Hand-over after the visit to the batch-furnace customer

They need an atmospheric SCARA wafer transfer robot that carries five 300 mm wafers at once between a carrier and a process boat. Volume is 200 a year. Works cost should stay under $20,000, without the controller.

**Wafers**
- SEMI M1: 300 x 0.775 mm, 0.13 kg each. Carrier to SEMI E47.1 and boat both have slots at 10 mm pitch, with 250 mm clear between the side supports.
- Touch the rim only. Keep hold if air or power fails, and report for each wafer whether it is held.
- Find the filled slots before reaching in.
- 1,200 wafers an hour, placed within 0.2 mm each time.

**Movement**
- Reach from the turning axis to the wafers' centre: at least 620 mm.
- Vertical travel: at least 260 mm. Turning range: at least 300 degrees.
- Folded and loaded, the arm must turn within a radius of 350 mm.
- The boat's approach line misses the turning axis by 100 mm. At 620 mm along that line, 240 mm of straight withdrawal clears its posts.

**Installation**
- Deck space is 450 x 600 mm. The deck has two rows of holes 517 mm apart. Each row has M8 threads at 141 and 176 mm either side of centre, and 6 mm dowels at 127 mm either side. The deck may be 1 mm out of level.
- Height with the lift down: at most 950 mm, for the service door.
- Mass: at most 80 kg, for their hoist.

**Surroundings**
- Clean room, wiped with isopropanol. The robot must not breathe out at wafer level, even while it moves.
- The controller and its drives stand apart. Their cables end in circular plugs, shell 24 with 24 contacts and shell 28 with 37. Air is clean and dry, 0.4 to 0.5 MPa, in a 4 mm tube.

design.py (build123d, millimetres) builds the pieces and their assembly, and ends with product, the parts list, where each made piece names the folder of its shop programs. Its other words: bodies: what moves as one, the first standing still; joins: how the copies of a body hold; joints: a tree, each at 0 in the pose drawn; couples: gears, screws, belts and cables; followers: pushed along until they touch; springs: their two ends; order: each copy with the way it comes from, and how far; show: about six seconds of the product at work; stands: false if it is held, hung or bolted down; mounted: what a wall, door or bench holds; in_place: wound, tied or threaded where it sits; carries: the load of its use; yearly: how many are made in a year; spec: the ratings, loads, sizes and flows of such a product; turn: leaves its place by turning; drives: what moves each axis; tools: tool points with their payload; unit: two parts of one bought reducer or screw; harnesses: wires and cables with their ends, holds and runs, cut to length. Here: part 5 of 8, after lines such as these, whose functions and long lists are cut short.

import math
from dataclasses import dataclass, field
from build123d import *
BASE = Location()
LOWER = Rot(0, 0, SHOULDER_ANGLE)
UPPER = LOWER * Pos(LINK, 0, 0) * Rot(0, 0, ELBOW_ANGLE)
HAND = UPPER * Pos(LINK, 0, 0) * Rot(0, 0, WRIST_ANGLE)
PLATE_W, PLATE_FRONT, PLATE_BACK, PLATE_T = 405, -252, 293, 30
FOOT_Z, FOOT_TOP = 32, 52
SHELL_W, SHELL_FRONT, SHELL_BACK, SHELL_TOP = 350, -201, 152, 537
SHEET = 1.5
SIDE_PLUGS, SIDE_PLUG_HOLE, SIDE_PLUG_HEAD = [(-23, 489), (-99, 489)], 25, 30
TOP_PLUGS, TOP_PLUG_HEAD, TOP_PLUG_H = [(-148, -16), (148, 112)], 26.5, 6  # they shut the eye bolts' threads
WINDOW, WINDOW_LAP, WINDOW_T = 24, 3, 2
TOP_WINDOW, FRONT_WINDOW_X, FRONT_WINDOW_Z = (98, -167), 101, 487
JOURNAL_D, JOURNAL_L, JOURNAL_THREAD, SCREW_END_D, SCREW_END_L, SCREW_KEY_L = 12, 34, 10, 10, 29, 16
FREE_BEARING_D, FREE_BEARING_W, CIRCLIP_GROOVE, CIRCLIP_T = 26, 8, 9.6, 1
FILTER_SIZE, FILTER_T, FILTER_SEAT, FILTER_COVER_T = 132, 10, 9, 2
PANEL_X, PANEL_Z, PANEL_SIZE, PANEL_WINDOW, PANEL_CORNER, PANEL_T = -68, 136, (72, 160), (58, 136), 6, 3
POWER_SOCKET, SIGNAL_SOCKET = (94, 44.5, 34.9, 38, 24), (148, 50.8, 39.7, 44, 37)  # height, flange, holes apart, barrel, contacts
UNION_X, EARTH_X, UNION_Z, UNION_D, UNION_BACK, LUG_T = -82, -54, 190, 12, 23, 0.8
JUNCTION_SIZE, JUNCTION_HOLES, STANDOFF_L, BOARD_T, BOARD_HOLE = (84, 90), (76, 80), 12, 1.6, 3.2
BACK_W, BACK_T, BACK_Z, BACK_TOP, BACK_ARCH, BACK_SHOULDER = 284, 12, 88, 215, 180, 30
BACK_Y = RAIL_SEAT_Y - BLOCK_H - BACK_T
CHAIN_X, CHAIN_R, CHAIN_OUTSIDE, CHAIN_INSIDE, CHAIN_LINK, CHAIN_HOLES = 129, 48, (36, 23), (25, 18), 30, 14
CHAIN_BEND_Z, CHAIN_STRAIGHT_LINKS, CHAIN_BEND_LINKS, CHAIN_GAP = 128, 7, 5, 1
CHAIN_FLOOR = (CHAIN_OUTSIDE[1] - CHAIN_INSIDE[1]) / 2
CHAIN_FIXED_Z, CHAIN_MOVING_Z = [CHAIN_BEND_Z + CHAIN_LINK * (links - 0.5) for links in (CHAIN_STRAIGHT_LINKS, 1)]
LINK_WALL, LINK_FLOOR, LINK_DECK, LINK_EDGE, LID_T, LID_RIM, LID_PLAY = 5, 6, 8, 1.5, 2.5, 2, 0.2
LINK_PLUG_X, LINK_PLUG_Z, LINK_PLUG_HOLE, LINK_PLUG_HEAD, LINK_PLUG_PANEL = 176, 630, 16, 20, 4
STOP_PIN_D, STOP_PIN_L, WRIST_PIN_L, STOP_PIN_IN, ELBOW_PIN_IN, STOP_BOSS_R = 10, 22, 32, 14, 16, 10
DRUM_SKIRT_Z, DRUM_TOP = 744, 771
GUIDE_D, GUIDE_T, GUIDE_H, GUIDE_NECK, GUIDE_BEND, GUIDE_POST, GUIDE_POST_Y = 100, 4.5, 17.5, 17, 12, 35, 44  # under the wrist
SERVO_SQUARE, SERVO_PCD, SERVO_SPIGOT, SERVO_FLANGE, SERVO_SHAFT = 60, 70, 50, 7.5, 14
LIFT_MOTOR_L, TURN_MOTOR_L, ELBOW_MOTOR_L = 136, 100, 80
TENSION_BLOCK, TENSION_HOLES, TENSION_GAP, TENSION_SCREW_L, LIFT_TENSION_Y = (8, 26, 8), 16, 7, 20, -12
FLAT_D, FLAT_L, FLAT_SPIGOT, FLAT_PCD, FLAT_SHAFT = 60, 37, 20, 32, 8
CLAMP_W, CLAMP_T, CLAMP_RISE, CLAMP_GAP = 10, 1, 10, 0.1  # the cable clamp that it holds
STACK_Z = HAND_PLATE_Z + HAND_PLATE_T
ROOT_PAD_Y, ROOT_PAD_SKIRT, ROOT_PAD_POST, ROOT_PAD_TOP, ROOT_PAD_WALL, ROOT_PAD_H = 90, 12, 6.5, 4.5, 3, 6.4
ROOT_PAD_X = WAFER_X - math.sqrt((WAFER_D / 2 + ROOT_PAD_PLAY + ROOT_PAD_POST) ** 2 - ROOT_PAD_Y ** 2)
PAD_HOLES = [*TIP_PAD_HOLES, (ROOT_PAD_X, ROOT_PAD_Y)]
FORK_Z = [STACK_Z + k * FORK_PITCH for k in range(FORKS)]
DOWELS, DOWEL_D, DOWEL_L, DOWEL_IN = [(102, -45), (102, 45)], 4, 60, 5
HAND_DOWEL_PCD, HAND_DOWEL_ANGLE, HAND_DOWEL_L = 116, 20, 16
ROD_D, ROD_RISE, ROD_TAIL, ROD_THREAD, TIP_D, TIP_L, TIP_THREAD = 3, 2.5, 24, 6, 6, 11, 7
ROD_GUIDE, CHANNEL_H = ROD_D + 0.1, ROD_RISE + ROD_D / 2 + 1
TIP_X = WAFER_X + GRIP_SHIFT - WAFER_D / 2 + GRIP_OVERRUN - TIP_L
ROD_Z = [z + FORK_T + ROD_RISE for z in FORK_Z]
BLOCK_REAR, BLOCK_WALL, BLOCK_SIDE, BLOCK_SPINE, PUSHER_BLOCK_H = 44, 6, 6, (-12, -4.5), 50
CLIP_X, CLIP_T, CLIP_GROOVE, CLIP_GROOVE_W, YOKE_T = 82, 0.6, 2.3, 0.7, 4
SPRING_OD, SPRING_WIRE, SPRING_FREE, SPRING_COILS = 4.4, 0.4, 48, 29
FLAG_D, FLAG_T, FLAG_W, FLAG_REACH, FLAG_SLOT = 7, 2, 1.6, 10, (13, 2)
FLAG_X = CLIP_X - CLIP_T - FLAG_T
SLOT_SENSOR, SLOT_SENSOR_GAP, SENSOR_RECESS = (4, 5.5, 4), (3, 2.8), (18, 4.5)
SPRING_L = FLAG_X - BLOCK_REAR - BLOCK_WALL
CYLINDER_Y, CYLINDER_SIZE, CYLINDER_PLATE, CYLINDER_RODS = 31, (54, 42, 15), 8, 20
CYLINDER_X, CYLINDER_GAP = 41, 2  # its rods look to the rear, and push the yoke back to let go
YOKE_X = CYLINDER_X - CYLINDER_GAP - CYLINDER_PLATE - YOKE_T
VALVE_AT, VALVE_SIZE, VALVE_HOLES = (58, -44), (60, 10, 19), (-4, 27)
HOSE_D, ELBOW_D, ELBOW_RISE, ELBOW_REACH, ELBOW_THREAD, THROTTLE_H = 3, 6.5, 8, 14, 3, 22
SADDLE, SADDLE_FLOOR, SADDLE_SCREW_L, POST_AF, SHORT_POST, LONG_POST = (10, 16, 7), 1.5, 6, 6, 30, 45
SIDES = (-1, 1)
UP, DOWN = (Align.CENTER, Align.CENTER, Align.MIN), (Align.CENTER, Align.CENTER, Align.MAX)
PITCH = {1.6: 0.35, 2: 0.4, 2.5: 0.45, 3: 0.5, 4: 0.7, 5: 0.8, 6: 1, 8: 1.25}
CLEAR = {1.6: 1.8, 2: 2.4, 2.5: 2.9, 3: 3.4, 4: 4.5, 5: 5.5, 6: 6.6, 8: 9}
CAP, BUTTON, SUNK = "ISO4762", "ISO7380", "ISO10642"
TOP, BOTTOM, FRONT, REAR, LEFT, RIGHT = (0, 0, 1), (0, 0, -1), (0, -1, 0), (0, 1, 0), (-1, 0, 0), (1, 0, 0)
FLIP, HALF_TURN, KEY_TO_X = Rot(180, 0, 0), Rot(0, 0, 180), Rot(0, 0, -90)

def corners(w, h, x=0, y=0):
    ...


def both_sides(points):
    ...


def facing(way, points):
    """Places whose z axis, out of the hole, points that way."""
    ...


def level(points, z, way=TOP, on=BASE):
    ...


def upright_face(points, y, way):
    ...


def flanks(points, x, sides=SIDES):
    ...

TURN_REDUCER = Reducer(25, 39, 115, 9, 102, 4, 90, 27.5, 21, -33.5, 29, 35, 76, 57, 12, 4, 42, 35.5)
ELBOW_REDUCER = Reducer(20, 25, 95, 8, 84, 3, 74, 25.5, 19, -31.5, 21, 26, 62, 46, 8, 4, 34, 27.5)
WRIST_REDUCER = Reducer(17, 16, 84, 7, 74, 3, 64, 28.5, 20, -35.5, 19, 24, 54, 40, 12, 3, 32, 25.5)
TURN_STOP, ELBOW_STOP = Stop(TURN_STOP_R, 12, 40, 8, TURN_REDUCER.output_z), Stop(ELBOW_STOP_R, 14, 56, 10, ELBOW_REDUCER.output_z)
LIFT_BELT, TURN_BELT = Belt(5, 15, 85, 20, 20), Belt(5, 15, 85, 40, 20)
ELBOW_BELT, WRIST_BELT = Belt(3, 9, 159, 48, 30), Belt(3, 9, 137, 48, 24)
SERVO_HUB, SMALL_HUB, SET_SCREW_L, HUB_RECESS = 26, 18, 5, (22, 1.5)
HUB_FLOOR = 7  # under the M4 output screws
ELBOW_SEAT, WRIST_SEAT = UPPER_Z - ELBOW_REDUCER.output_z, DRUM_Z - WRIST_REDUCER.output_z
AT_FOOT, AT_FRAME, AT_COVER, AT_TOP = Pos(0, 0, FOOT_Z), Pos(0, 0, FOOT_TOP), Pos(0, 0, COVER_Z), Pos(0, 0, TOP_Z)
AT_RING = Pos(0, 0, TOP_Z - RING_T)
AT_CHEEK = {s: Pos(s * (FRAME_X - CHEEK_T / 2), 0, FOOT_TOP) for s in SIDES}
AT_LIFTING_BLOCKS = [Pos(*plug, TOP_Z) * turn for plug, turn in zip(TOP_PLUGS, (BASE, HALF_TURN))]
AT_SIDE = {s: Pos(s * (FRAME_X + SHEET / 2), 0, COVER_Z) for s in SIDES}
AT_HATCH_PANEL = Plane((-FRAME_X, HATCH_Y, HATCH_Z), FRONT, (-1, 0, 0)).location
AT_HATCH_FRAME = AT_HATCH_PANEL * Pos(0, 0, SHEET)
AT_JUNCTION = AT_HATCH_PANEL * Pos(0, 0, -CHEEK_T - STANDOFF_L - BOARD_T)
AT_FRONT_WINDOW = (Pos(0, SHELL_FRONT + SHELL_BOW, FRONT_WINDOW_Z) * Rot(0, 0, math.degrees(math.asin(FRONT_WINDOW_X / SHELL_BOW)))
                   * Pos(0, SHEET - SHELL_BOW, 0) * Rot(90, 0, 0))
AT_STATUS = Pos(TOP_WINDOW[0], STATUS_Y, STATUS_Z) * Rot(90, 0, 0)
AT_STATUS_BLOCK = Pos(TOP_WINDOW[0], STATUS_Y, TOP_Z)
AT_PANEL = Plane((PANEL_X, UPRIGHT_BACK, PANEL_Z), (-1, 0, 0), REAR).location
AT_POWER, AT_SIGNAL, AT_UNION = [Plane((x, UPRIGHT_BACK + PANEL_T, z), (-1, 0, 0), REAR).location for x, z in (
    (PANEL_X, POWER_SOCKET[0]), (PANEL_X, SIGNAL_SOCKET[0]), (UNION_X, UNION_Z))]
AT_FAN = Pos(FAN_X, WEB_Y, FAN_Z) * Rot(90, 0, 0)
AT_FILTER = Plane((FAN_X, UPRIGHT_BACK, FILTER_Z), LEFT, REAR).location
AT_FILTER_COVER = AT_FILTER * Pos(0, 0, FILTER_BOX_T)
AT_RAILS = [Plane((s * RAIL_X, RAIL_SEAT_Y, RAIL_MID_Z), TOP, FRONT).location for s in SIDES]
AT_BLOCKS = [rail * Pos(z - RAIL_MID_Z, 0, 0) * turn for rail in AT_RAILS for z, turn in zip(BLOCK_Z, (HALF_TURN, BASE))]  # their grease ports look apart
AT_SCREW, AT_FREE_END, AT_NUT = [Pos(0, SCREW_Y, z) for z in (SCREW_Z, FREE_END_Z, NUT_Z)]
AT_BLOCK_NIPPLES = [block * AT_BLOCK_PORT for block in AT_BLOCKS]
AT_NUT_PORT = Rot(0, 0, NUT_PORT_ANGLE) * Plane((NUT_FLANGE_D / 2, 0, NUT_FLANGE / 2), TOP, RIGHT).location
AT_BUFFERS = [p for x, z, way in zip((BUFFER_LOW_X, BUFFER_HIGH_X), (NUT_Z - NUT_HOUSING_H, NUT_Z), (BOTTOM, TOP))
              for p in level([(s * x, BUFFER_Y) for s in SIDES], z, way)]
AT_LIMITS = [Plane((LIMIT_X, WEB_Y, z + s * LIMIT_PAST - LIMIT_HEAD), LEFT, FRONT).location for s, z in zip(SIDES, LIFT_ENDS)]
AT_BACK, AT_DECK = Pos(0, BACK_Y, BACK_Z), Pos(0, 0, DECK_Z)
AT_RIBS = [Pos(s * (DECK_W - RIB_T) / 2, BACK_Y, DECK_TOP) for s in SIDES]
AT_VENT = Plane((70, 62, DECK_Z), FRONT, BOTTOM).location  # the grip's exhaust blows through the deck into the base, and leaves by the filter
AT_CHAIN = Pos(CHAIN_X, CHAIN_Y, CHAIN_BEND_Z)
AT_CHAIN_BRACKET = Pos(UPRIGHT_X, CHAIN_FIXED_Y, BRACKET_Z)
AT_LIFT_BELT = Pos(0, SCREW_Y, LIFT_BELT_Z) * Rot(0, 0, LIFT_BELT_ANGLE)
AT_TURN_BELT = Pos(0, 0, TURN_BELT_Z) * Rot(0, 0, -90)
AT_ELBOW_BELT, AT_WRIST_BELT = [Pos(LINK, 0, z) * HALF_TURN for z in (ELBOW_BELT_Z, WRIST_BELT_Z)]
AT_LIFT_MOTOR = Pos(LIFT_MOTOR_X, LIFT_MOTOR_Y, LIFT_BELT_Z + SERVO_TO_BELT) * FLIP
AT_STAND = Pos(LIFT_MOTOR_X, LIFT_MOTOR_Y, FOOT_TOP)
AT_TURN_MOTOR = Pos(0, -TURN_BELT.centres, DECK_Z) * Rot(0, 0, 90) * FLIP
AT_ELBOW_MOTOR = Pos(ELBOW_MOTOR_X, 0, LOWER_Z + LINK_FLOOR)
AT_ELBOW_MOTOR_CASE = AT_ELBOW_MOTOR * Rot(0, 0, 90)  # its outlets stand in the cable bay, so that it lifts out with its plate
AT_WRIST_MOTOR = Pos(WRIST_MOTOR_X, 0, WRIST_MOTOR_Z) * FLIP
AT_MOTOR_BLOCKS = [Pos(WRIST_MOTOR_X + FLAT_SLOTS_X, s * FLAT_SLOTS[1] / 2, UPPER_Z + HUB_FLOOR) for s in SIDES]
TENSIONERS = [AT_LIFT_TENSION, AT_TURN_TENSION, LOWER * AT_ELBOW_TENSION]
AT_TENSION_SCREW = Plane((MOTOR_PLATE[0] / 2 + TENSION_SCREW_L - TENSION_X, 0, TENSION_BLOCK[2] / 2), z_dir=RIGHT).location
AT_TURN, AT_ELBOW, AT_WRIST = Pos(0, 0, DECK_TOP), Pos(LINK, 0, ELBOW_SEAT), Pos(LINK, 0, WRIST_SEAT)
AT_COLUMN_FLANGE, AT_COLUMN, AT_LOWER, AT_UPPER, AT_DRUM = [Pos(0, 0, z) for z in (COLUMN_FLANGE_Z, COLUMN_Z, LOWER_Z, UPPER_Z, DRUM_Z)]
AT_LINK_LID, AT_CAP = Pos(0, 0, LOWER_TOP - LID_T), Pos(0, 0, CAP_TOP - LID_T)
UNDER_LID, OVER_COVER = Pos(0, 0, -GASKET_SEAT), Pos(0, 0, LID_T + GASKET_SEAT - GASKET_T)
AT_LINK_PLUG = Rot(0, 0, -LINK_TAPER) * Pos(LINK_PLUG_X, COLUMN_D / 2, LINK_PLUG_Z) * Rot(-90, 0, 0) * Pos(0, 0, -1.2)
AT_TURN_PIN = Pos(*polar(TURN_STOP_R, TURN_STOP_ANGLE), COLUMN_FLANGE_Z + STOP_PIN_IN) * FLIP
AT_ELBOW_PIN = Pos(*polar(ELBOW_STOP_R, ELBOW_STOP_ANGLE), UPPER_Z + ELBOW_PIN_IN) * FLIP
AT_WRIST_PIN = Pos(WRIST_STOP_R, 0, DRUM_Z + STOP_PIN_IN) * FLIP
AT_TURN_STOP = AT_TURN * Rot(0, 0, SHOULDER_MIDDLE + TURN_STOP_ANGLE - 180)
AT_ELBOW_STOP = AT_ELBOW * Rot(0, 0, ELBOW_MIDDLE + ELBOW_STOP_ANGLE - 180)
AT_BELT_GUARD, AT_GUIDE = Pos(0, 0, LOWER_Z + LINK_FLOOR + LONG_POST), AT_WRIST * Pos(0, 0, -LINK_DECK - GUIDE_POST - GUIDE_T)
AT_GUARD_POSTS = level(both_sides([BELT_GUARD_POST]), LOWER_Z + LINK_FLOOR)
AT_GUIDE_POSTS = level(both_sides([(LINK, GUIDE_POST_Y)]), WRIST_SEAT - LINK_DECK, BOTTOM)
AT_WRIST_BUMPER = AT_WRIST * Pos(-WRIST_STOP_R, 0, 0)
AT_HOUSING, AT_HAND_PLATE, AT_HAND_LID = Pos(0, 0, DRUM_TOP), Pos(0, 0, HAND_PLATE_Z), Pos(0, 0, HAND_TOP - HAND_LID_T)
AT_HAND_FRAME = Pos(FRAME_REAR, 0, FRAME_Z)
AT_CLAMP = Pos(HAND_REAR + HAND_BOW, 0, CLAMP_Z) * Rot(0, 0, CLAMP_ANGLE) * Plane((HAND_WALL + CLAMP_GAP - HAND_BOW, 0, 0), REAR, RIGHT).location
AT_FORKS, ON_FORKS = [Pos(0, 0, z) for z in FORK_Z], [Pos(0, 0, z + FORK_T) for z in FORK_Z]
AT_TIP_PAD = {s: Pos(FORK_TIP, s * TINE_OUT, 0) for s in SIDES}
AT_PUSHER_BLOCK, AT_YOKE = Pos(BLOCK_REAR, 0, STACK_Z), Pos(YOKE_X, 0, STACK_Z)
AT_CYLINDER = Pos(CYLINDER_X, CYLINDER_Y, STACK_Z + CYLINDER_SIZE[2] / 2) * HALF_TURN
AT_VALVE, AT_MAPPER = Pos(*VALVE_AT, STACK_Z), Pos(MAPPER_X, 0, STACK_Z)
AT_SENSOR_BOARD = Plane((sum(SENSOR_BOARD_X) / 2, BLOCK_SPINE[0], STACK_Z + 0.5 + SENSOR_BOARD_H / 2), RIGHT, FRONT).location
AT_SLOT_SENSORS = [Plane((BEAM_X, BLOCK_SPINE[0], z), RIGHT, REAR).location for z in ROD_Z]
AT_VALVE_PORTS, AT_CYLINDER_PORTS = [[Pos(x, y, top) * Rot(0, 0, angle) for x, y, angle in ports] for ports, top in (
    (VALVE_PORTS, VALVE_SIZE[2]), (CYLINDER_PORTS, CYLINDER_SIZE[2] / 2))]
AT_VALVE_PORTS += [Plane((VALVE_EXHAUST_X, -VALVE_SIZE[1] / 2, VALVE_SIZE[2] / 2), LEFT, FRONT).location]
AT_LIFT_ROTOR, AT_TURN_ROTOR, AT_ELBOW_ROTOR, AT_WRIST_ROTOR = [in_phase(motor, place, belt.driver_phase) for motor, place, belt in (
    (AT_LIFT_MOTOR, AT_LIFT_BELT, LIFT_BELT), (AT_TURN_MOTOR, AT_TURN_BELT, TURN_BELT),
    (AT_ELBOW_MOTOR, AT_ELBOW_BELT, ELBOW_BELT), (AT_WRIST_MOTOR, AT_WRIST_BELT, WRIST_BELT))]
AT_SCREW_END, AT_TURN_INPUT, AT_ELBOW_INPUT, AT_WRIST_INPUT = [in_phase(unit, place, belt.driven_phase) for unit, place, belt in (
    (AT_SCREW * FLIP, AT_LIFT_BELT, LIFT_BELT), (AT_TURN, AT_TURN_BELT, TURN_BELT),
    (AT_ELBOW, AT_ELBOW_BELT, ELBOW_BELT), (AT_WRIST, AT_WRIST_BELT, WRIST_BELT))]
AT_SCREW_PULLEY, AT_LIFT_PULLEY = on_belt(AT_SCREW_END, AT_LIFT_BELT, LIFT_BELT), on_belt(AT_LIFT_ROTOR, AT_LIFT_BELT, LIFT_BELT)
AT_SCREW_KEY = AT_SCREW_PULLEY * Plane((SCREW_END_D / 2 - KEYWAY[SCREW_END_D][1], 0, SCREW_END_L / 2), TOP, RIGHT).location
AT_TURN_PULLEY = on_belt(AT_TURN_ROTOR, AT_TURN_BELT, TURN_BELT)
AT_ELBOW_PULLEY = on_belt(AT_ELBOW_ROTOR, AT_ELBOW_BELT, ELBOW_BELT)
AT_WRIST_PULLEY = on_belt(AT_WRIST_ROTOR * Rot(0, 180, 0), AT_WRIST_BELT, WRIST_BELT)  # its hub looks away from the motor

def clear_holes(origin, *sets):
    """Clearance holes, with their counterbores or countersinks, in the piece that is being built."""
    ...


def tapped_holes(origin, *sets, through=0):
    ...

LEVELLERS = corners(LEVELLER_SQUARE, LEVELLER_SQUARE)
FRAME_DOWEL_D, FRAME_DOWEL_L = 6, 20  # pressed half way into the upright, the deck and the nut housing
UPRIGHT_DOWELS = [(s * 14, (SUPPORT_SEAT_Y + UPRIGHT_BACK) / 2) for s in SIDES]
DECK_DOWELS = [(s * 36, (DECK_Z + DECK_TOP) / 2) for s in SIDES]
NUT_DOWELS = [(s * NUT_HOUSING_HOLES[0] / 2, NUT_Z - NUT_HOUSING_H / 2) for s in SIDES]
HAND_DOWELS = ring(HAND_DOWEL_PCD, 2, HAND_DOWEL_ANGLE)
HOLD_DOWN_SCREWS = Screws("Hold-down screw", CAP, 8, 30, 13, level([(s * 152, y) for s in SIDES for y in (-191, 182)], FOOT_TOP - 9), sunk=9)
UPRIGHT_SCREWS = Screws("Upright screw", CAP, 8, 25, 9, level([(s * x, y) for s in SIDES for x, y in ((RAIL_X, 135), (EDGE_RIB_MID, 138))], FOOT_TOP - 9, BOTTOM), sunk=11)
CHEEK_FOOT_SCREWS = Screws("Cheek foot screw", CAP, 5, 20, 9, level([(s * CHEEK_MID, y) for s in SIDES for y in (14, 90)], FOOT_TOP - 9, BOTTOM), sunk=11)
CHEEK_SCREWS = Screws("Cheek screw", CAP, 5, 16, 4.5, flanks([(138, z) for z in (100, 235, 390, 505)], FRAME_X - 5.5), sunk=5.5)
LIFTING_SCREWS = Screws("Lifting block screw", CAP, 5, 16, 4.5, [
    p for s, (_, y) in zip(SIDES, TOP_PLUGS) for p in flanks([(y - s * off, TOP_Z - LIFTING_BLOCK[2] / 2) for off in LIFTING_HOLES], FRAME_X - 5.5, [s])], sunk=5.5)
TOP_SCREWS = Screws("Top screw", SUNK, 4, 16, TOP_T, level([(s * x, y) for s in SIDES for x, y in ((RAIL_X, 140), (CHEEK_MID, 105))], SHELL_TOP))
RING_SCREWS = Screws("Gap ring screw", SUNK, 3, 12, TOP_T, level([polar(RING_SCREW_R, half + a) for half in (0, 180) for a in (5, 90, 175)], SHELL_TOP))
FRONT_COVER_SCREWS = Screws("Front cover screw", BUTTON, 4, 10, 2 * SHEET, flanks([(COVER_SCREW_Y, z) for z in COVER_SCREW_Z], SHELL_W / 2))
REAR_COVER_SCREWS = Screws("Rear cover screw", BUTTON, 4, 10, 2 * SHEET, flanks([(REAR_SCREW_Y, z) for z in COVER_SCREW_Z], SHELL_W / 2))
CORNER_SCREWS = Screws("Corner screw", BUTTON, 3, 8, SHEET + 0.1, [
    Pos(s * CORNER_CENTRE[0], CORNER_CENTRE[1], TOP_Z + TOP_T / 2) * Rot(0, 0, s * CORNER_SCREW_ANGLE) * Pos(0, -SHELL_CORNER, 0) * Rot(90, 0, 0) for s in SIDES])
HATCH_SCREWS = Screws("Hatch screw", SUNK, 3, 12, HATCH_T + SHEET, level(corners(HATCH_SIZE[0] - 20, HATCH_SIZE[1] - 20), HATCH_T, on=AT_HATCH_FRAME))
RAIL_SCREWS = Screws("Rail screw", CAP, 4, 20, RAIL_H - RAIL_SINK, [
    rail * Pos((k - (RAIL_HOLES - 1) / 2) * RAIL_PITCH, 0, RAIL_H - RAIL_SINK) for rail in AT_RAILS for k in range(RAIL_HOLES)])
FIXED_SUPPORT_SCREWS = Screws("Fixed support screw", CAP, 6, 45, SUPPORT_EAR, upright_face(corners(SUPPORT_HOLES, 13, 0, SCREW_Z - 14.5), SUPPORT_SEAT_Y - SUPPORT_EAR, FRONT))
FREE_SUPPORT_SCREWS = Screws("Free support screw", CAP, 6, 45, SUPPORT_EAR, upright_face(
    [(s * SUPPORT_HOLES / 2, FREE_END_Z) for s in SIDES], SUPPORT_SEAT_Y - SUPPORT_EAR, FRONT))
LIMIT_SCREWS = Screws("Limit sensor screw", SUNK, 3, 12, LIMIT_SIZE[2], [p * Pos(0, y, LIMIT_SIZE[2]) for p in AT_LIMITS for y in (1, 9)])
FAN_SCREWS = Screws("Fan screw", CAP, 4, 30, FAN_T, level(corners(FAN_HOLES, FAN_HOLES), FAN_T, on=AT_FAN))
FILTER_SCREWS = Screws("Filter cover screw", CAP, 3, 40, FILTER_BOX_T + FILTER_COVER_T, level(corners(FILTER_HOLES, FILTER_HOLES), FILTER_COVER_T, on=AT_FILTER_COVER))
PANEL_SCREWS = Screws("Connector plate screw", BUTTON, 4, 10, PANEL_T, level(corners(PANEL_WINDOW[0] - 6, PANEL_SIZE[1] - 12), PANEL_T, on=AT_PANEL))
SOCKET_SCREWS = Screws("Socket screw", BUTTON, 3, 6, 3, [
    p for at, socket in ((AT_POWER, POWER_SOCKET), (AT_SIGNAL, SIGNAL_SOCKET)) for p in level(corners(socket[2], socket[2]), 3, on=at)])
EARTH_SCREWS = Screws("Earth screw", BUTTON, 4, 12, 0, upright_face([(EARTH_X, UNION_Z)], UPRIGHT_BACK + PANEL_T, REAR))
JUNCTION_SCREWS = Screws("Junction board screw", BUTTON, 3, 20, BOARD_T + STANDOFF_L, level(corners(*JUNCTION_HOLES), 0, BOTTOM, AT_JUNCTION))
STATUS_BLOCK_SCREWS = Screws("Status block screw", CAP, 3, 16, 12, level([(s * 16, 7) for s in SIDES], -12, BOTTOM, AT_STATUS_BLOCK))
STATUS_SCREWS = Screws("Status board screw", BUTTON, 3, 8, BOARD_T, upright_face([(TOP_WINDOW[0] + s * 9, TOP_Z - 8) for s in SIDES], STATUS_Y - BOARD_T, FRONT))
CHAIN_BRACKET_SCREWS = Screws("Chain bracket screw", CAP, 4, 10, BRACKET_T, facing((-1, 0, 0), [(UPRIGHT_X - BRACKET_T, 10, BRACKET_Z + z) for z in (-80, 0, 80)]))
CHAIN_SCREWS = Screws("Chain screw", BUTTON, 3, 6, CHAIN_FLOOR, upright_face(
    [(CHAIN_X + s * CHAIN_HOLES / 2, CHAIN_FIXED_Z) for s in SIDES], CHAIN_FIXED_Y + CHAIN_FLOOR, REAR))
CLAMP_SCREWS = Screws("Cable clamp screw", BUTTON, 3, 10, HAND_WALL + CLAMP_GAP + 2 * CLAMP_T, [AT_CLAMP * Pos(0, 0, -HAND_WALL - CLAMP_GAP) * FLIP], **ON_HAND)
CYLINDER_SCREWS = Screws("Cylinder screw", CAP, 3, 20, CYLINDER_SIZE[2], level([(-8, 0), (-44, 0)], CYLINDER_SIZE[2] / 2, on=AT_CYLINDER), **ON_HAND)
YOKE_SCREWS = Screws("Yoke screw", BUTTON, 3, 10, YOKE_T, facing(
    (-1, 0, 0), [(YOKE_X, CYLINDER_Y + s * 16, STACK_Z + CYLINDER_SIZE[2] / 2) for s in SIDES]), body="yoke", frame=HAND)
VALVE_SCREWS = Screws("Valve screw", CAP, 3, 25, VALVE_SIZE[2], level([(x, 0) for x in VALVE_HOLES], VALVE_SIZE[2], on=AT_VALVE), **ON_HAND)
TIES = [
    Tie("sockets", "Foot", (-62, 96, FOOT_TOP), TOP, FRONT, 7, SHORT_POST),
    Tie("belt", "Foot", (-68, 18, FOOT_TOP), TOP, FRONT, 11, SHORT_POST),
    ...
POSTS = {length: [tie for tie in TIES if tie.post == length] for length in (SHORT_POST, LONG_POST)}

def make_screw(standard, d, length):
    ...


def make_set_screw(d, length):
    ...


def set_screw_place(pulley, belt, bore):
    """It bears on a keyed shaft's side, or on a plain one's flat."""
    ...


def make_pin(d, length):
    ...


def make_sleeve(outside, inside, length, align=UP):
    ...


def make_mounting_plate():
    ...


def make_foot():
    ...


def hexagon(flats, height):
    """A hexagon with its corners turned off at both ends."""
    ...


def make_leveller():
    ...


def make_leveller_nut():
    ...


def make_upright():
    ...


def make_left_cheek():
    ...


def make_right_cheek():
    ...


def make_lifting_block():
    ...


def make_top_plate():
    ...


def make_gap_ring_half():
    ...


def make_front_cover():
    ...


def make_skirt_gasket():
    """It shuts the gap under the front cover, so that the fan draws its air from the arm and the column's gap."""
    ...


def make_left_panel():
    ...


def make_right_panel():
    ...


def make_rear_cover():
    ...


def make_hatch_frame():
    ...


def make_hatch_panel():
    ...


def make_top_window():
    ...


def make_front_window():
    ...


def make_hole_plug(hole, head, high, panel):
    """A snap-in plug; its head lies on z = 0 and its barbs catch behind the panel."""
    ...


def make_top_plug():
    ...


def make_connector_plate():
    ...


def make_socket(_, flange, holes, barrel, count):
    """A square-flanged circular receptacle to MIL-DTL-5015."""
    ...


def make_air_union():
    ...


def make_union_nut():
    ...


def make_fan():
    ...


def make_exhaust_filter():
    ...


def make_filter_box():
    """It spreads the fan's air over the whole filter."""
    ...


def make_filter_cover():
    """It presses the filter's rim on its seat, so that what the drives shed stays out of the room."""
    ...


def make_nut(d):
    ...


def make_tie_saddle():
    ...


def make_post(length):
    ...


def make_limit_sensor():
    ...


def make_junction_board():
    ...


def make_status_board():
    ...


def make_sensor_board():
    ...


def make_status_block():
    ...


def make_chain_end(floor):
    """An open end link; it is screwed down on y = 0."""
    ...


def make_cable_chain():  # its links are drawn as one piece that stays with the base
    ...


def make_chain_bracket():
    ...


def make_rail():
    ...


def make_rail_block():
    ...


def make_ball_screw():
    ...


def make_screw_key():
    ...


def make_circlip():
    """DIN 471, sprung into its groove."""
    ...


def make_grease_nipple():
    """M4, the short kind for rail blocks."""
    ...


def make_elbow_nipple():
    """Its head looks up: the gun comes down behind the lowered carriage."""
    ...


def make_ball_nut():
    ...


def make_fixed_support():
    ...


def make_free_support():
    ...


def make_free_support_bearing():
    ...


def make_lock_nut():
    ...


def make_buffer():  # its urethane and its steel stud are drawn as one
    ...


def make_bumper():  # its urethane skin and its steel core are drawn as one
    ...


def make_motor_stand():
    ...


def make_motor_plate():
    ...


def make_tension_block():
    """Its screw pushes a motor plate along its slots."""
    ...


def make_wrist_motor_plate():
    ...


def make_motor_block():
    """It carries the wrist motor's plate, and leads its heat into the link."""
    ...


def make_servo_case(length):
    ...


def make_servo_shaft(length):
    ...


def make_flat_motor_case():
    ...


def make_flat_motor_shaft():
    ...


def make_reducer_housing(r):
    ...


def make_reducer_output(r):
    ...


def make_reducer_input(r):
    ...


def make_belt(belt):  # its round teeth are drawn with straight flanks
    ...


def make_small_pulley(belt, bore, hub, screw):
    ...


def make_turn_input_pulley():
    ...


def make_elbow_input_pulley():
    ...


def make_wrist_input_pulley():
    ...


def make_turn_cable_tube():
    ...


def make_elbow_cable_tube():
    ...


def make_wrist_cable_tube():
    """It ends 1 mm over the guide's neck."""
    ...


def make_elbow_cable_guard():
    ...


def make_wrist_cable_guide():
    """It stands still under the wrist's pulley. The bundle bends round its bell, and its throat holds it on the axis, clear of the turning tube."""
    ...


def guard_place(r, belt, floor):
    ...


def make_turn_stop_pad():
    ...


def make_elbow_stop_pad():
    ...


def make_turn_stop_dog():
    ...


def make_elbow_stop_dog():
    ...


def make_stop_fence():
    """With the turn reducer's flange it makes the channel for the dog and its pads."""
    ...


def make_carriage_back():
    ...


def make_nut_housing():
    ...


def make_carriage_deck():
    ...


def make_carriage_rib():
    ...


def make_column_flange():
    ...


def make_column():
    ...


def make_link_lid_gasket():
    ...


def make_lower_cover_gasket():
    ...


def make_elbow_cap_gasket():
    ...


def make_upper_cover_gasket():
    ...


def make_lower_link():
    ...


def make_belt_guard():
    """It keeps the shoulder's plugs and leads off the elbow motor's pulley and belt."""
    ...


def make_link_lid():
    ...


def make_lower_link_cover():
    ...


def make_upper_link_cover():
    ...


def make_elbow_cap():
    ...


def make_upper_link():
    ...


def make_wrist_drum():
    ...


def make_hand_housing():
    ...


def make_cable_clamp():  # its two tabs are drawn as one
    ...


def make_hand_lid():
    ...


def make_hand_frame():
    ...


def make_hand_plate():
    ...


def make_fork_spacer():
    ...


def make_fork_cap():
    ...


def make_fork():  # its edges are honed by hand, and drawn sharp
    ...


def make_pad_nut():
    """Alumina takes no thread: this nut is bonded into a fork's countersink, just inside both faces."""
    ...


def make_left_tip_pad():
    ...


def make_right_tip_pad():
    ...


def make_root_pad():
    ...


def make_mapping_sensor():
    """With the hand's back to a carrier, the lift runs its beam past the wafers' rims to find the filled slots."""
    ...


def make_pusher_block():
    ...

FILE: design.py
def make_pusher_rod():
    with BuildPart() as rod:
        add(make_pin(ROD_D, TIP_X + ROD_THREAD - ROD_TAIL))
        with Locations(*[(0, 0, x - CLIP_T - ROD_TAIL) for x in (YOKE_X, CLIP_X)]):
            add(make_sleeve(2 * ROD_D, CLIP_GROOVE, CLIP_GROOVE_W), mode=Mode.SUBTRACT)
    return rod.part


def make_pusher_tip():
    with BuildPart() as tip:
        Cylinder(TIP_D / 2, TIP_L, align=UP)  # its flat face meets the wafer's rim squarely, so that nothing bends the rod aside
        Cylinder(ROD_D / 2, TIP_THREAD, align=UP, mode=Mode.SUBTRACT)
        Cylinder((ROD_D - PITCH[ROD_D]) / 2, TIP_THREAD + 2 * PITCH[ROD_D], align=UP, mode=Mode.SUBTRACT)
    return tip.part


def make_pusher_clip():
    with BuildPart() as clip:
        add(make_sleeve(6, CLIP_GROOVE, CLIP_T))
        Box(1.9, 4, CLIP_T, align=(Align.CENTER, Align.MAX, Align.MIN), mode=Mode.SUBTRACT)
    return clip.part


def make_pusher_flag():
    """The spring holds it against its clip; its finger runs in the block's slot, which keeps it from turning."""
    with BuildPart() as flag:
        with BuildSketch():
            Circle(FLAG_D / 2)
            Rectangle(FLAG_W, FLAG_REACH, align=(Align.CENTER, Align.MAX))
            Circle(ROD_GUIDE / 2, mode=Mode.SUBTRACT)
        extrude(amount=FLAG_T)
    return flag.part


def make_slot_sensor():
    with BuildPart() as sensor:
        Box(*SLOT_SENSOR, align=UP)
        with Locations((0, 0, SLOT_SENSOR[2])):
            Box(SLOT_SENSOR[0], *SLOT_SENSOR_GAP, align=DOWN, mode=Mode.SUBTRACT)
    return sensor.part


def make_pusher_spring():  # drawn as the room that the coil takes as fitted
    """It presses the wafer with 2.6 N, over three times what 5.5 m/s2 asks."""
    return make_sleeve(SPRING_OD, SPRING_OD - 2 * SPRING_WIRE, SPRING_L)


def make_yoke():
    reach, arm = CYLINDER_Y + CYLINDER_SIZE[1] / 2, CYLINDER_SIZE[2] - 1
    with BuildPart() as yoke:
        with BuildSketch(Plane.YZ):
            Polygon((-4, 1), (reach, 1), (reach, arm), (8, PUSHER_BLOCK_H), (-4, PUSHER_BLOCK_H), align=None)
            with Locations(*[(0, z - STACK_Z) for z in ROD_Z]):
                Circle(CLEAR[ROD_D] / 2, mode=Mode.SUBTRACT)
        extrude(amount=YOKE_T)
        clear_holes(AT_YOKE, YOKE_SCREWS)
    return yoke.part

def make_grip_cylinder():
    with BuildPart() as body:
        Box(*CYLINDER_SIZE, align=(Align.MAX, Align.CENTER, Align.CENTER))
        with Locations(*facing((1, 0, 0), [(0, s * CYLINDER_RODS / 2, 0) for s in SIDES])):
            Hole(3.05, CYLINDER_SIZE[0] - 6)
        with Locations(*AT_CYLINDER_PORTS):
            Hole(2.5, ELBOW_THREAD + 1)  # M5 ports
        clear_holes(AT_CYLINDER, CYLINDER_SCREWS)
    return body.part


def make_grip_cylinder_rods():
    with BuildPart() as rods:
        with Locations((CYLINDER_GAP, 0, 0)):
            Box(CYLINDER_PLATE, CYLINDER_SIZE[1] - 2, CYLINDER_SIZE[2] - 2, align=(Align.MIN, Align.CENTER, Align.CENTER))
        with Locations(*facing((1, 0, 0), [(CYLINDER_GAP, s * CYLINDER_RODS / 2, 0) for s in SIDES])):
            Cylinder(3, CYLINDER_SIZE[0] - 4, align=DOWN)
        tapped_holes(AT_CYLINDER, YOKE_SCREWS, through=CYLINDER_PLATE)
    return rods.part


def make_grip_valve():
    with BuildPart() as valve:
        Box(*VALVE_SIZE, align=UP)
        with Locations(*AT_VALVE_PORTS):
            Hole(1.5, ELBOW_THREAD + 1)  # M3: supply, A, B and the common exhaust
        clear_holes(AT_VALVE, VALVE_SCREWS)
    return valve.part


def make_air_elbow(d):
    with BuildPart() as elbow:
        Cylinder(d / 2, ELBOW_THREAD, align=DOWN)
        add(hexagon(d + 3, 3))
        with Locations((0, 0, 3)):
            Cylinder(ELBOW_D / 2 - 0.5, ELBOW_RISE - 3, align=UP)
        with Locations(Pos(ELBOW_REACH, 0, ELBOW_RISE) * Rot(0, 90, 0)):
            Cylinder(ELBOW_D / 2, ELBOW_REACH + ELBOW_D / 2, align=DOWN)
            CounterBoreHole(1, HOSE_D / 2, 10, ELBOW_REACH + 1)
        with Locations((0, 0, ELBOW_RISE)):
            Cylinder(0.6, ELBOW_RISE + ELBOW_THREAD, align=DOWN, mode=Mode.SUBTRACT)
    return elbow.part


def make_throttle_elbow(d):
    """Its needle meters the cylinder's exhaust, so that the pushers meet the wafers gently."""
    with BuildPart() as elbow:
        add(make_air_elbow(d))
        with Locations((0, 0, ELBOW_RISE + 2)):
            Cylinder(ELBOW_D / 2 - 0.5, 4, align=UP)
            with Locations((0, 0, 4)):
                add(hexagon(6, 2))  # lock nut
        with Locations((0, 0, THROTTLE_H)):
            Cylinder(1.5, THROTTLE_H - ELBOW_RISE - 4, align=DOWN)
            Cylinder(2.5, 3, align=DOWN)
    return elbow.part


def on_rods(x):
    return [HAND * Pos(x, 0, z) * Rot(0, 90, 0) for z in ROD_Z]


def each(places, piece):
    return [place * piece for place in places]


if __name__ == "__main__":
    fork, motor_plate, stop_pin = make_fork(), make_motor_plate(), make_pin(STOP_PIN_D, STOP_PIN_L)
    motor_pulley, set_screw = make_small_pulley(LIFT_BELT, SERVO_SHAFT, SERVO_HUB, 4), make_set_screw(4, SET_SCREW_L)
    frame_dowel = make_pin(FRAME_DOWEL_D, FRAME_DOWEL_L)
    assembly = Compound(children=[
        BASE * make_mounting_plate(),  # Mounting plate-1
        AT_FOOT * make_foot(),  # Foot-1
        *each(level(LEVELLERS, PLATE_T), make_leveller()),  # Leveller
        *each([p * Rot(0, 0, 30) for p in level(LEVELLERS, FOOT_TOP)], make_leveller_nut()),  # Leveller nut
        AT_FRAME * make_upright(),  # Upright-1
        *each(level(UPRIGHT_DOWELS, FOOT_TOP - FRAME_DOWEL_L / 2), frame_dowel),  # Upright dowel
        AT_CHEEK[-1] * make_left_cheek(),  # Left cheek-1
        AT_CHEEK[1] * make_right_cheek(),  # Right cheek-1
        *each(AT_LIFTING_BLOCKS, make_lifting_block()),  # Lifting block
        AT_TOP * make_top_plate(),  # Top plate-1
        *each([AT_RING, AT_RING * HALF_TURN], make_gap_ring_half()),  # Gap ring half
        AT_COVER * make_front_cover(),  # Front cover-1
        AT_FRAME * make_skirt_gasket(),  # Skirt gasket-1
        AT_SIDE[-1] * make_left_panel(),  # Left panel-1
        AT_SIDE[1] * make_right_panel(),  # Right panel-1
        AT_COVER * make_rear_cover(),  # Rear cover-1
        AT_HATCH_FRAME * make_hatch_frame(),  # Hatch frame-1
        AT_HATCH_PANEL * make_hatch_panel(),  # Hatch panel-1
        Pos(*TOP_WINDOW, SHELL_TOP - WINDOW_T) * make_top_window(),  # Top window-1
        AT_FRONT_WINDOW * make_front_window(),  # Front window-1
        *each(flanks(SIDE_PLUGS, SHELL_W / 2, [-1]), make_hole_plug(SIDE_PLUG_HOLE, SIDE_PLUG_HEAD, 2, SHEET)),  # Side plug
        *each(level(TOP_PLUGS, SHELL_TOP), make_top_plug()),  # Top plug
        AT_PANEL * make_connector_plate(),  # Connector plate-1
        AT_POWER * make_socket(*POWER_SOCKET),  # Power socket-1
        AT_SIGNAL * make_socket(*SIGNAL_SOCKET),  # Signal socket-1
        AT_UNION * make_air_union(),  # Air union-1
        AT_UNION * Pos(0, 0, -PANEL_T) * FLIP * make_union_nut(),  # Air union nut-1
        EARTH_SCREWS.places[0] * Pos(0, 0, -PANEL_T - LUG_T) * FLIP * make_nut(EARTH_SCREWS.d),  # Earth nut-1
        AT_FAN * make_fan(),  # Fan-1
        AT_FILTER * make_filter_box(),  # Filter box-1
        AT_FILTER_COVER * Pos(0, 0, -FILTER_SEAT) * make_exhaust_filter(),  # Exhaust filter-1
        AT_FILTER_COVER * make_filter_cover(),  # Filter cover-1
        *each(AT_LIMITS, make_limit_sensor()),  # Limit sensor
        AT_JUNCTION * make_junction_board(),  # Junction board-1
        *each(level(corners(*JUNCTION_HOLES), BOARD_T, on=AT_JUNCTION), make_sleeve(6, 3.2, STANDOFF_L)),  # Board spacer
        AT_STATUS * make_status_board(),  # Status board-1
        AT_STATUS_BLOCK * make_status_block(),  # Status block-1
        AT_CHAIN * make_cable_chain(),  # Cable chain-1
        Pos(CHAIN_X, BACK_Y, CHAIN_MOVING_Z) * HALF_TURN * make_chain_end(CHAIN_FLOOR + CHAIN_GAP),  # Chain end-1
        AT_CHAIN_BRACKET * make_chain_bracket(),  # Chain bracket-1

        *each(AT_RAILS, make_rail()),  # Rail
        *each(AT_BLOCKS, make_rail_block()),  # Rail block
        AT_SCREW * make_ball_screw(),  # Ball screw-1
        AT_NUT * make_ball_nut(),  # Ball nut-1
        *each(AT_BLOCK_NIPPLES, make_grease_nipple()),  # Grease nipple
        AT_NUT * AT_NUT_PORT * make_elbow_nipple(),  # Angled grease nipple-1
        AT_SCREW * HALF_TURN * make_fixed_support(),  # Fixed support-1
        AT_SCREW * make_sleeve(19.8, JOURNAL_D, JOURNAL_L, DOWN),  # Fixed support bearing-1
        AT_FREE_END * HALF_TURN * make_free_support(),  # Free support-1
        AT_FREE_END * make_free_support_bearing(),  # Free support bearing-1
        AT_FREE_END * Pos(0, 0, FREE_BEARING_W / 2) * make_circlip(),  # Shaft circlip-1
        AT_SCREW * Pos(0, 0, -JOURNAL_L) * FLIP * make_lock_nut(),  # Lock nut-1
        AT_SCREW_KEY * make_screw_key(),  # Parallel key-1
        AT_SCREW_PULLEY * make_small_pulley(LIFT_BELT, SCREW_END_D, SERVO_HUB, 4),  # Screw pulley-1
        set_screw_place(AT_SCREW_PULLEY, LIFT_BELT, SCREW_END_D) * set_screw,  # Set screw-1
        AT_LIFT_BELT * make_belt(LIFT_BELT),  # Lift belt-1
        AT_STAND * make_motor_stand(),  # Motor stand-1
        AT_LIFT_MOTOR * motor_plate,  # Motor plate-1
        AT_LIFT_MOTOR * make_servo_case(LIFT_MOTOR_L),  # Lift motor-1
        AT_LIFT_ROTOR * KEY_TO_X * make_servo_shaft(LIFT_MOTOR_L),  # Lift motor shaft-1
        AT_LIFT_PULLEY * motor_pulley,  # Lift motor pulley-1
        set_screw_place(AT_LIFT_PULLEY, LIFT_BELT, SERVO_SHAFT) * set_screw,  # Set screw-2
        *each(AT_BUFFERS, make_buffer()),  # Lift buffer
        *each(TENSIONERS, make_tension_block()),  # Tension block
        *each([block * AT_TENSION_SCREW for block in TENSIONERS], make_set_screw(4, TENSION_SCREW_L)),  # Jack screw

        AT_BACK * make_carriage_back(),  # Carriage back-1
        AT_NUT * make_nut_housing(),  # Nut housing-1
        *each(upright_face(NUT_DOWELS, BACK_Y + BACK_T - FRAME_DOWEL_L / 2, REAR), frame_dowel),  # Nut dowel
        AT_DECK * make_carriage_deck(),  # Carriage deck-1
        *each(upright_face(DECK_DOWELS, BACK_Y - FRAME_DOWEL_L / 2, REAR), frame_dowel),  # Deck dowel
        *each(AT_RIBS, make_carriage_rib()),  # Carriage rib
        AT_TURN * make_reducer_housing(TURN_REDUCER),  # Turn reducer-1
        LOWER * AT_TURN * make_reducer_output(TURN_REDUCER),  # Turn reducer output-1
        AT_TURN_INPUT * make_reducer_input(TURN_REDUCER),  # Turn reducer input-1
        AT_TURN_INPUT * Pos(0, 0, TURN_REDUCER.input_z) * make_turn_input_pulley(),  # Turn input pulley-1
        AT_TURN_BELT * make_belt(TURN_BELT),  # Turn belt-1
        AT_TURN_MOTOR * motor_plate,  # Motor plate-2
        AT_TURN_MOTOR * make_servo_case(TURN_MOTOR_L),  # Turn motor-1
        AT_TURN_ROTOR * KEY_TO_X * make_servo_shaft(TURN_MOTOR_L),  # Turn motor shaft-1
        AT_TURN_PULLEY * motor_pulley,  # Turn motor pulley-1
        set_screw_place(AT_TURN_PULLEY, TURN_BELT, SERVO_SHAFT) * set_screw,  # Set screw-3
        AT_VENT * make_air_elbow(5),  # Vent elbow-1
        AT_TURN_STOP * make_stop_fence(),  # Stop fence-1
        AT_TURN_STOP * make_turn_stop_dog(),  # Turn stop dog-1
        *each(TURN_STOP.pads(AT_TURN_STOP), make_turn_stop_pad()),  # Turn stop pad

        LOWER * AT_COLUMN_FLANGE * make_column_flange(),  # Column flange-1
        LOWER * AT_COLUMN_FLANGE * Pos(0, 0, HUB_FLOOR) * make_turn_cable_tube(),  # Turn cable tube-1
        LOWER * AT_TURN_PIN * stop_pin,  # Stop pin-1
        LOWER * AT_COLUMN * make_column(),  # Column-1
        LOWER * AT_LOWER * make_lower_link(),  # Lower link-1
        LOWER * AT_LINK_LID * make_link_lid(),  # Link lid-1
        LOWER * AT_LOWER * make_lower_link_cover(),  # Lower link cover-1
        LOWER * AT_LINK_LID * UNDER_LID * make_link_lid_gasket(),  # Link lid gasket-1
        LOWER * AT_LOWER * OVER_COVER * make_lower_cover_gasket(),  # Lower cover gasket-1
        LOWER * AT_LINK_PLUG * make_hole_plug(LINK_PLUG_HOLE, LINK_PLUG_HEAD, 2, LINK_PLUG_PANEL),  # Link plug-1
        LOWER * AT_ELBOW * make_reducer_housing(ELBOW_REDUCER),  # Elbow reducer-1
        UPPER * Pos(0, 0, ELBOW_SEAT) * make_reducer_output(ELBOW_REDUCER),  # Elbow reducer output-1
        LOWER * AT_ELBOW_INPUT * make_reducer_input(ELBOW_REDUCER),  # Elbow reducer input-1
        LOWER * AT_ELBOW_INPUT * Pos(0, 0, ELBOW_REDUCER.input_z) * make_elbow_input_pulley(),  # Elbow input pulley-1
        LOWER * AT_ELBOW_BELT * make_belt(ELBOW_BELT),  # Elbow belt-1
        LOWER * AT_ELBOW_MOTOR * motor_plate,  # Motor plate-3
        LOWER * AT_ELBOW_MOTOR_CASE * make_servo_case(ELBOW_MOTOR_L),  # Elbow motor-1
        LOWER * AT_ELBOW_ROTOR * KEY_TO_X * make_servo_shaft(ELBOW_MOTOR_L),  # Elbow motor shaft-1
        LOWER * AT_ELBOW_PULLEY * make_small_pulley(ELBOW_BELT, SERVO_SHAFT, SERVO_HUB, 4),  # Elbow motor pulley-1
        LOWER * set_screw_place(AT_ELBOW_PULLEY, ELBOW_BELT, SERVO_SHAFT) * set_screw,  # Set screw-4
        LOWER * AT_BELT_GUARD * make_belt_guard(),  # Belt guard-1
        *each([LOWER * p for p in AT_GUARD_POSTS], make_post(LONG_POST)),  # Guard post
        LOWER * AT_ELBOW_STOP * make_elbow_stop_dog(),  # Elbow stop dog-1
        *each(ELBOW_STOP.pads(LOWER * AT_ELBOW_STOP), make_elbow_stop_pad()),  # Elbow stop pad

        UPPER * AT_UPPER * make_upper_link(),  # Upper link-1
        UPPER * AT_CAP * make_elbow_cap(),  # Elbow cap-1
        UPPER * AT_UPPER * make_upper_link_cover(),  # Upper link cover-1
        UPPER * AT_CAP * UNDER_LID * make_elbow_cap_gasket(),  # Elbow cap gasket-1
        UPPER * AT_UPPER * OVER_COVER * make_upper_cover_gasket(),  # Upper cover gasket-1
        UPPER * AT_UPPER * Pos(0, 0, HUB_FLOOR) * make_elbow_cable_tube(),  # Elbow cable tube-1
        UPPER * AT_UPPER * guard_place(ELBOW_REDUCER, ELBOW_BELT, HUB_FLOOR) * make_elbow_cable_guard(),  # Elbow cable guard-1
        UPPER * AT_ELBOW_PIN * stop_pin,  # Stop pin-2
        UPPER * AT_WRIST * make_reducer_housing(WRIST_REDUCER),  # Wrist reducer-1
        HAND * Pos(0, 0, WRIST_SEAT) * make_reducer_output(WRIST_REDUCER),  # Wrist reducer output-1
        UPPER * AT_WRIST_INPUT * make_reducer_input(WRIST_REDUCER),  # Wrist reducer input-1
        UPPER * AT_WRIST_INPUT * Pos(0, 0, WRIST_REDUCER.input_z) * make_wrist_input_pulley(),  # Wrist input pulley-1
        UPPER * AT_WRIST_BELT * make_belt(WRIST_BELT),  # Wrist belt-1
        *each([UPPER * p for p in AT_MOTOR_BLOCKS], make_motor_block()),  # Motor block
        UPPER * AT_WRIST_MOTOR * make_wrist_motor_plate(),  # Wrist motor plate-1
        UPPER * AT_WRIST_MOTOR * make_flat_motor_case(),  # Wrist motor-1
        UPPER * AT_WRIST_ROTOR * make_flat_motor_shaft(),  # Wrist motor shaft-1
        UPPER * AT_WRIST_PULLEY * make_small_pulley(WRIST_BELT, FLAT_SHAFT, SMALL_HUB, 4),  # Wrist motor pulley-1
        UPPER * set_screw_place(AT_WRIST_PULLEY, WRIST_BELT, FLAT_SHAFT) * set_screw,  # Set screw-5
        UPPER * AT_WRIST_BUMPER * make_bumper(),  # Bumper-1
        UPPER * AT_GUIDE * make_wrist_cable_guide(),  # Wrist cable guide-1
        *each([UPPER * p for p in AT_GUIDE_POSTS], make_post(GUIDE_POST)),  # Guide post

        HAND * AT_DRUM * make_wrist_drum(),  # Wrist drum-1
        HAND * AT_DRUM * Pos(0, 0, LINK_FLOOR) * make_wrist_cable_tube(),  # Wrist cable tube-1
        HAND * AT_WRIST_PIN * make_pin(STOP_PIN_D, WRIST_PIN_L),  # Wrist stop pin-1
        *each(level(HAND_DOWELS, DRUM_TOP - HAND_DOWEL_L / 2, on=HAND), make_pin(DOWEL_D, HAND_DOWEL_L)),  # Hand dowel
        HAND * AT_HOUSING * make_hand_housing(),  # Hand housing-1
        HAND * AT_CLAMP * make_cable_clamp(),  # Cable clamp-1
        HAND * AT_CLAMP * Pos(0, 0, 2 * CLAMP_T) * make_nut(CLAMP_SCREWS.d),  # Cable clamp nut-1
        HAND * AT_HAND_LID * make_hand_lid(),  # Hand lid-1
        HAND * AT_HAND_FRAME * make_hand_frame(),  # Hand frame-1
        HAND * AT_HAND_PLATE * make_hand_plate(),  # Hand plate-1
        *each([HAND * p for p in AT_FORKS[:-1]], fork),  # Fork
        HAND * AT_FORKS[-1] * fork,  # Top fork-1
        *each([HAND * p for p in ON_FORKS[:-1]], make_fork_spacer()),  # Fork spacer
        HAND * ON_FORKS[-1] * make_fork_cap(),  # Fork cap-1
        *each(level(DOWELS, STACK_Z - DOWEL_IN, on=HAND), make_pin(DOWEL_D, DOWEL_L)),  # Stack dowel
        *each([p for z in FORK_Z for p in level(both_sides(PAD_HOLES), z, on=HAND)], make_pad_nut()),  # Pad nut
        *each([HAND * p * AT_TIP_PAD[1] for p in ON_FORKS], make_left_tip_pad()),  # Left tip pad
        *each([HAND * p * AT_TIP_PAD[-1] for p in ON_FORKS], make_right_tip_pad()),  # Right tip pad
        *each([HAND * p * Pos(ROOT_PAD_X, s * ROOT_PAD_Y, 0) for p in ON_FORKS for s in SIDES], make_root_pad()),  # Root pad
        HAND * AT_PUSHER_BLOCK * make_pusher_block(),  # Pusher block-1
        *each(on_rods(ROD_TAIL), make_pusher_rod()),  # Pusher rod
        *each(on_rods(TIP_X), make_pusher_tip()),  # Pusher tip
        *each(on_rods(CLIP_X - CLIP_T), make_pusher_clip()),  # Spring clip
        *each(on_rods(FLAG_X), make_pusher_flag()),  # Pusher flag
        *each(on_rods(YOKE_X - CLIP_T), make_pusher_clip()),  # Tail clip
        *each(on_rods(BLOCK_REAR + BLOCK_WALL), make_pusher_spring()),  # Pusher spring
        HAND * AT_YOKE * make_yoke(),  # Yoke-1
        HAND * AT_CYLINDER * make_grip_cylinder(),  # Grip cylinder-1
        HAND * AT_CYLINDER * make_grip_cylinder_rods(),  # Grip cylinder rods-1
        HAND * AT_VALVE * make_grip_valve(),  # Grip valve-1
        HAND * AT_SENSOR_BOARD * make_sensor_board(),  # Sensor board-1

        *each([HAND * p for p in AT_SLOT_SENSORS], make_slot_sensor()),  # Slot sensor
        HAND * AT_MAPPER * make_mapping_sensor(),  # Mapping sensor-1
        *each([HAND * AT_VALVE * p for p in AT_VALVE_PORTS], make_air_elbow(3)),  # Valve elbow
        *each([HAND * AT_CYLINDER * p for p in AT_CYLINDER_PORTS], make_throttle_elbow(5)),  # Cylinder elbow

        *each([tie.saddle for tie in TIES], make_tie_saddle()),  # Tie saddle
        *each([tie.saddle * Pos(0, 0, SADDLE_FLOOR) for tie in TIES], make_screw(BUTTON, 3, SADDLE_SCREW_L)),  # Saddle screw
        *each([tie.frame * tie.seat for tie in POSTS[SHORT_POST]], make_post(SHORT_POST)),  # Short post
        *each([tie.frame * tie.seat for tie in POSTS[LONG_POST]], make_post(LONG_POST)),  # Long post

        *HOLD_DOWN_SCREWS.copies(),  # Hold-down screw
        *UPRIGHT_SCREWS.copies(),  # Upright screw
        *CHEEK_FOOT_SCREWS.copies(),  # Cheek foot screw
        *CHEEK_SCREWS.copies(),  # Cheek screw
        *LIFTING_SCREWS.copies(),  # Lifting block screw
        *TOP_SCREWS.copies(),  # Top screw
        *RING_SCREWS.copies(),  # Gap ring screw
        *FRONT_COVER_SCREWS.copies(),  # Front cover screw
        *REAR_COVER_SCREWS.copies(),  # Rear cover screw
        *CORNER_SCREWS.copies(),  # Corner screw
        *HATCH_SCREWS.copies(),  # Hatch screw
        *RAIL_SCREWS.copies(),  # Rail screw
        *FIXED_SUPPORT_SCREWS.copies(),  # Fixed support screw
        *FREE_SUPPORT_SCREWS.copies(),  # Free support screw
        *LIMIT_SCREWS.copies(),  # Limit sensor screw
        *FAN_SCREWS.copies(),  # Fan screw
        *FILTER_SCREWS.copies(),  # Filter cover screw
        *PANEL_SCREWS.copies(),  # Connector plate screw
        *SOCKET_SCREWS.copies(),  # Socket screw
        *EARTH_SCREWS.copies(),  # Earth screw
        *JUNCTION_SCREWS.copies(),  # Junction board screw
        *STATUS_BLOCK_SCREWS.copies(),  # Status block screw
        *STATUS_SCREWS.copies(),  # Status board screw
        *CHAIN_BRACKET_SCREWS.copies(),  # Chain bracket screw
        *CHAIN_SCREWS.copies(),  # Chain screw
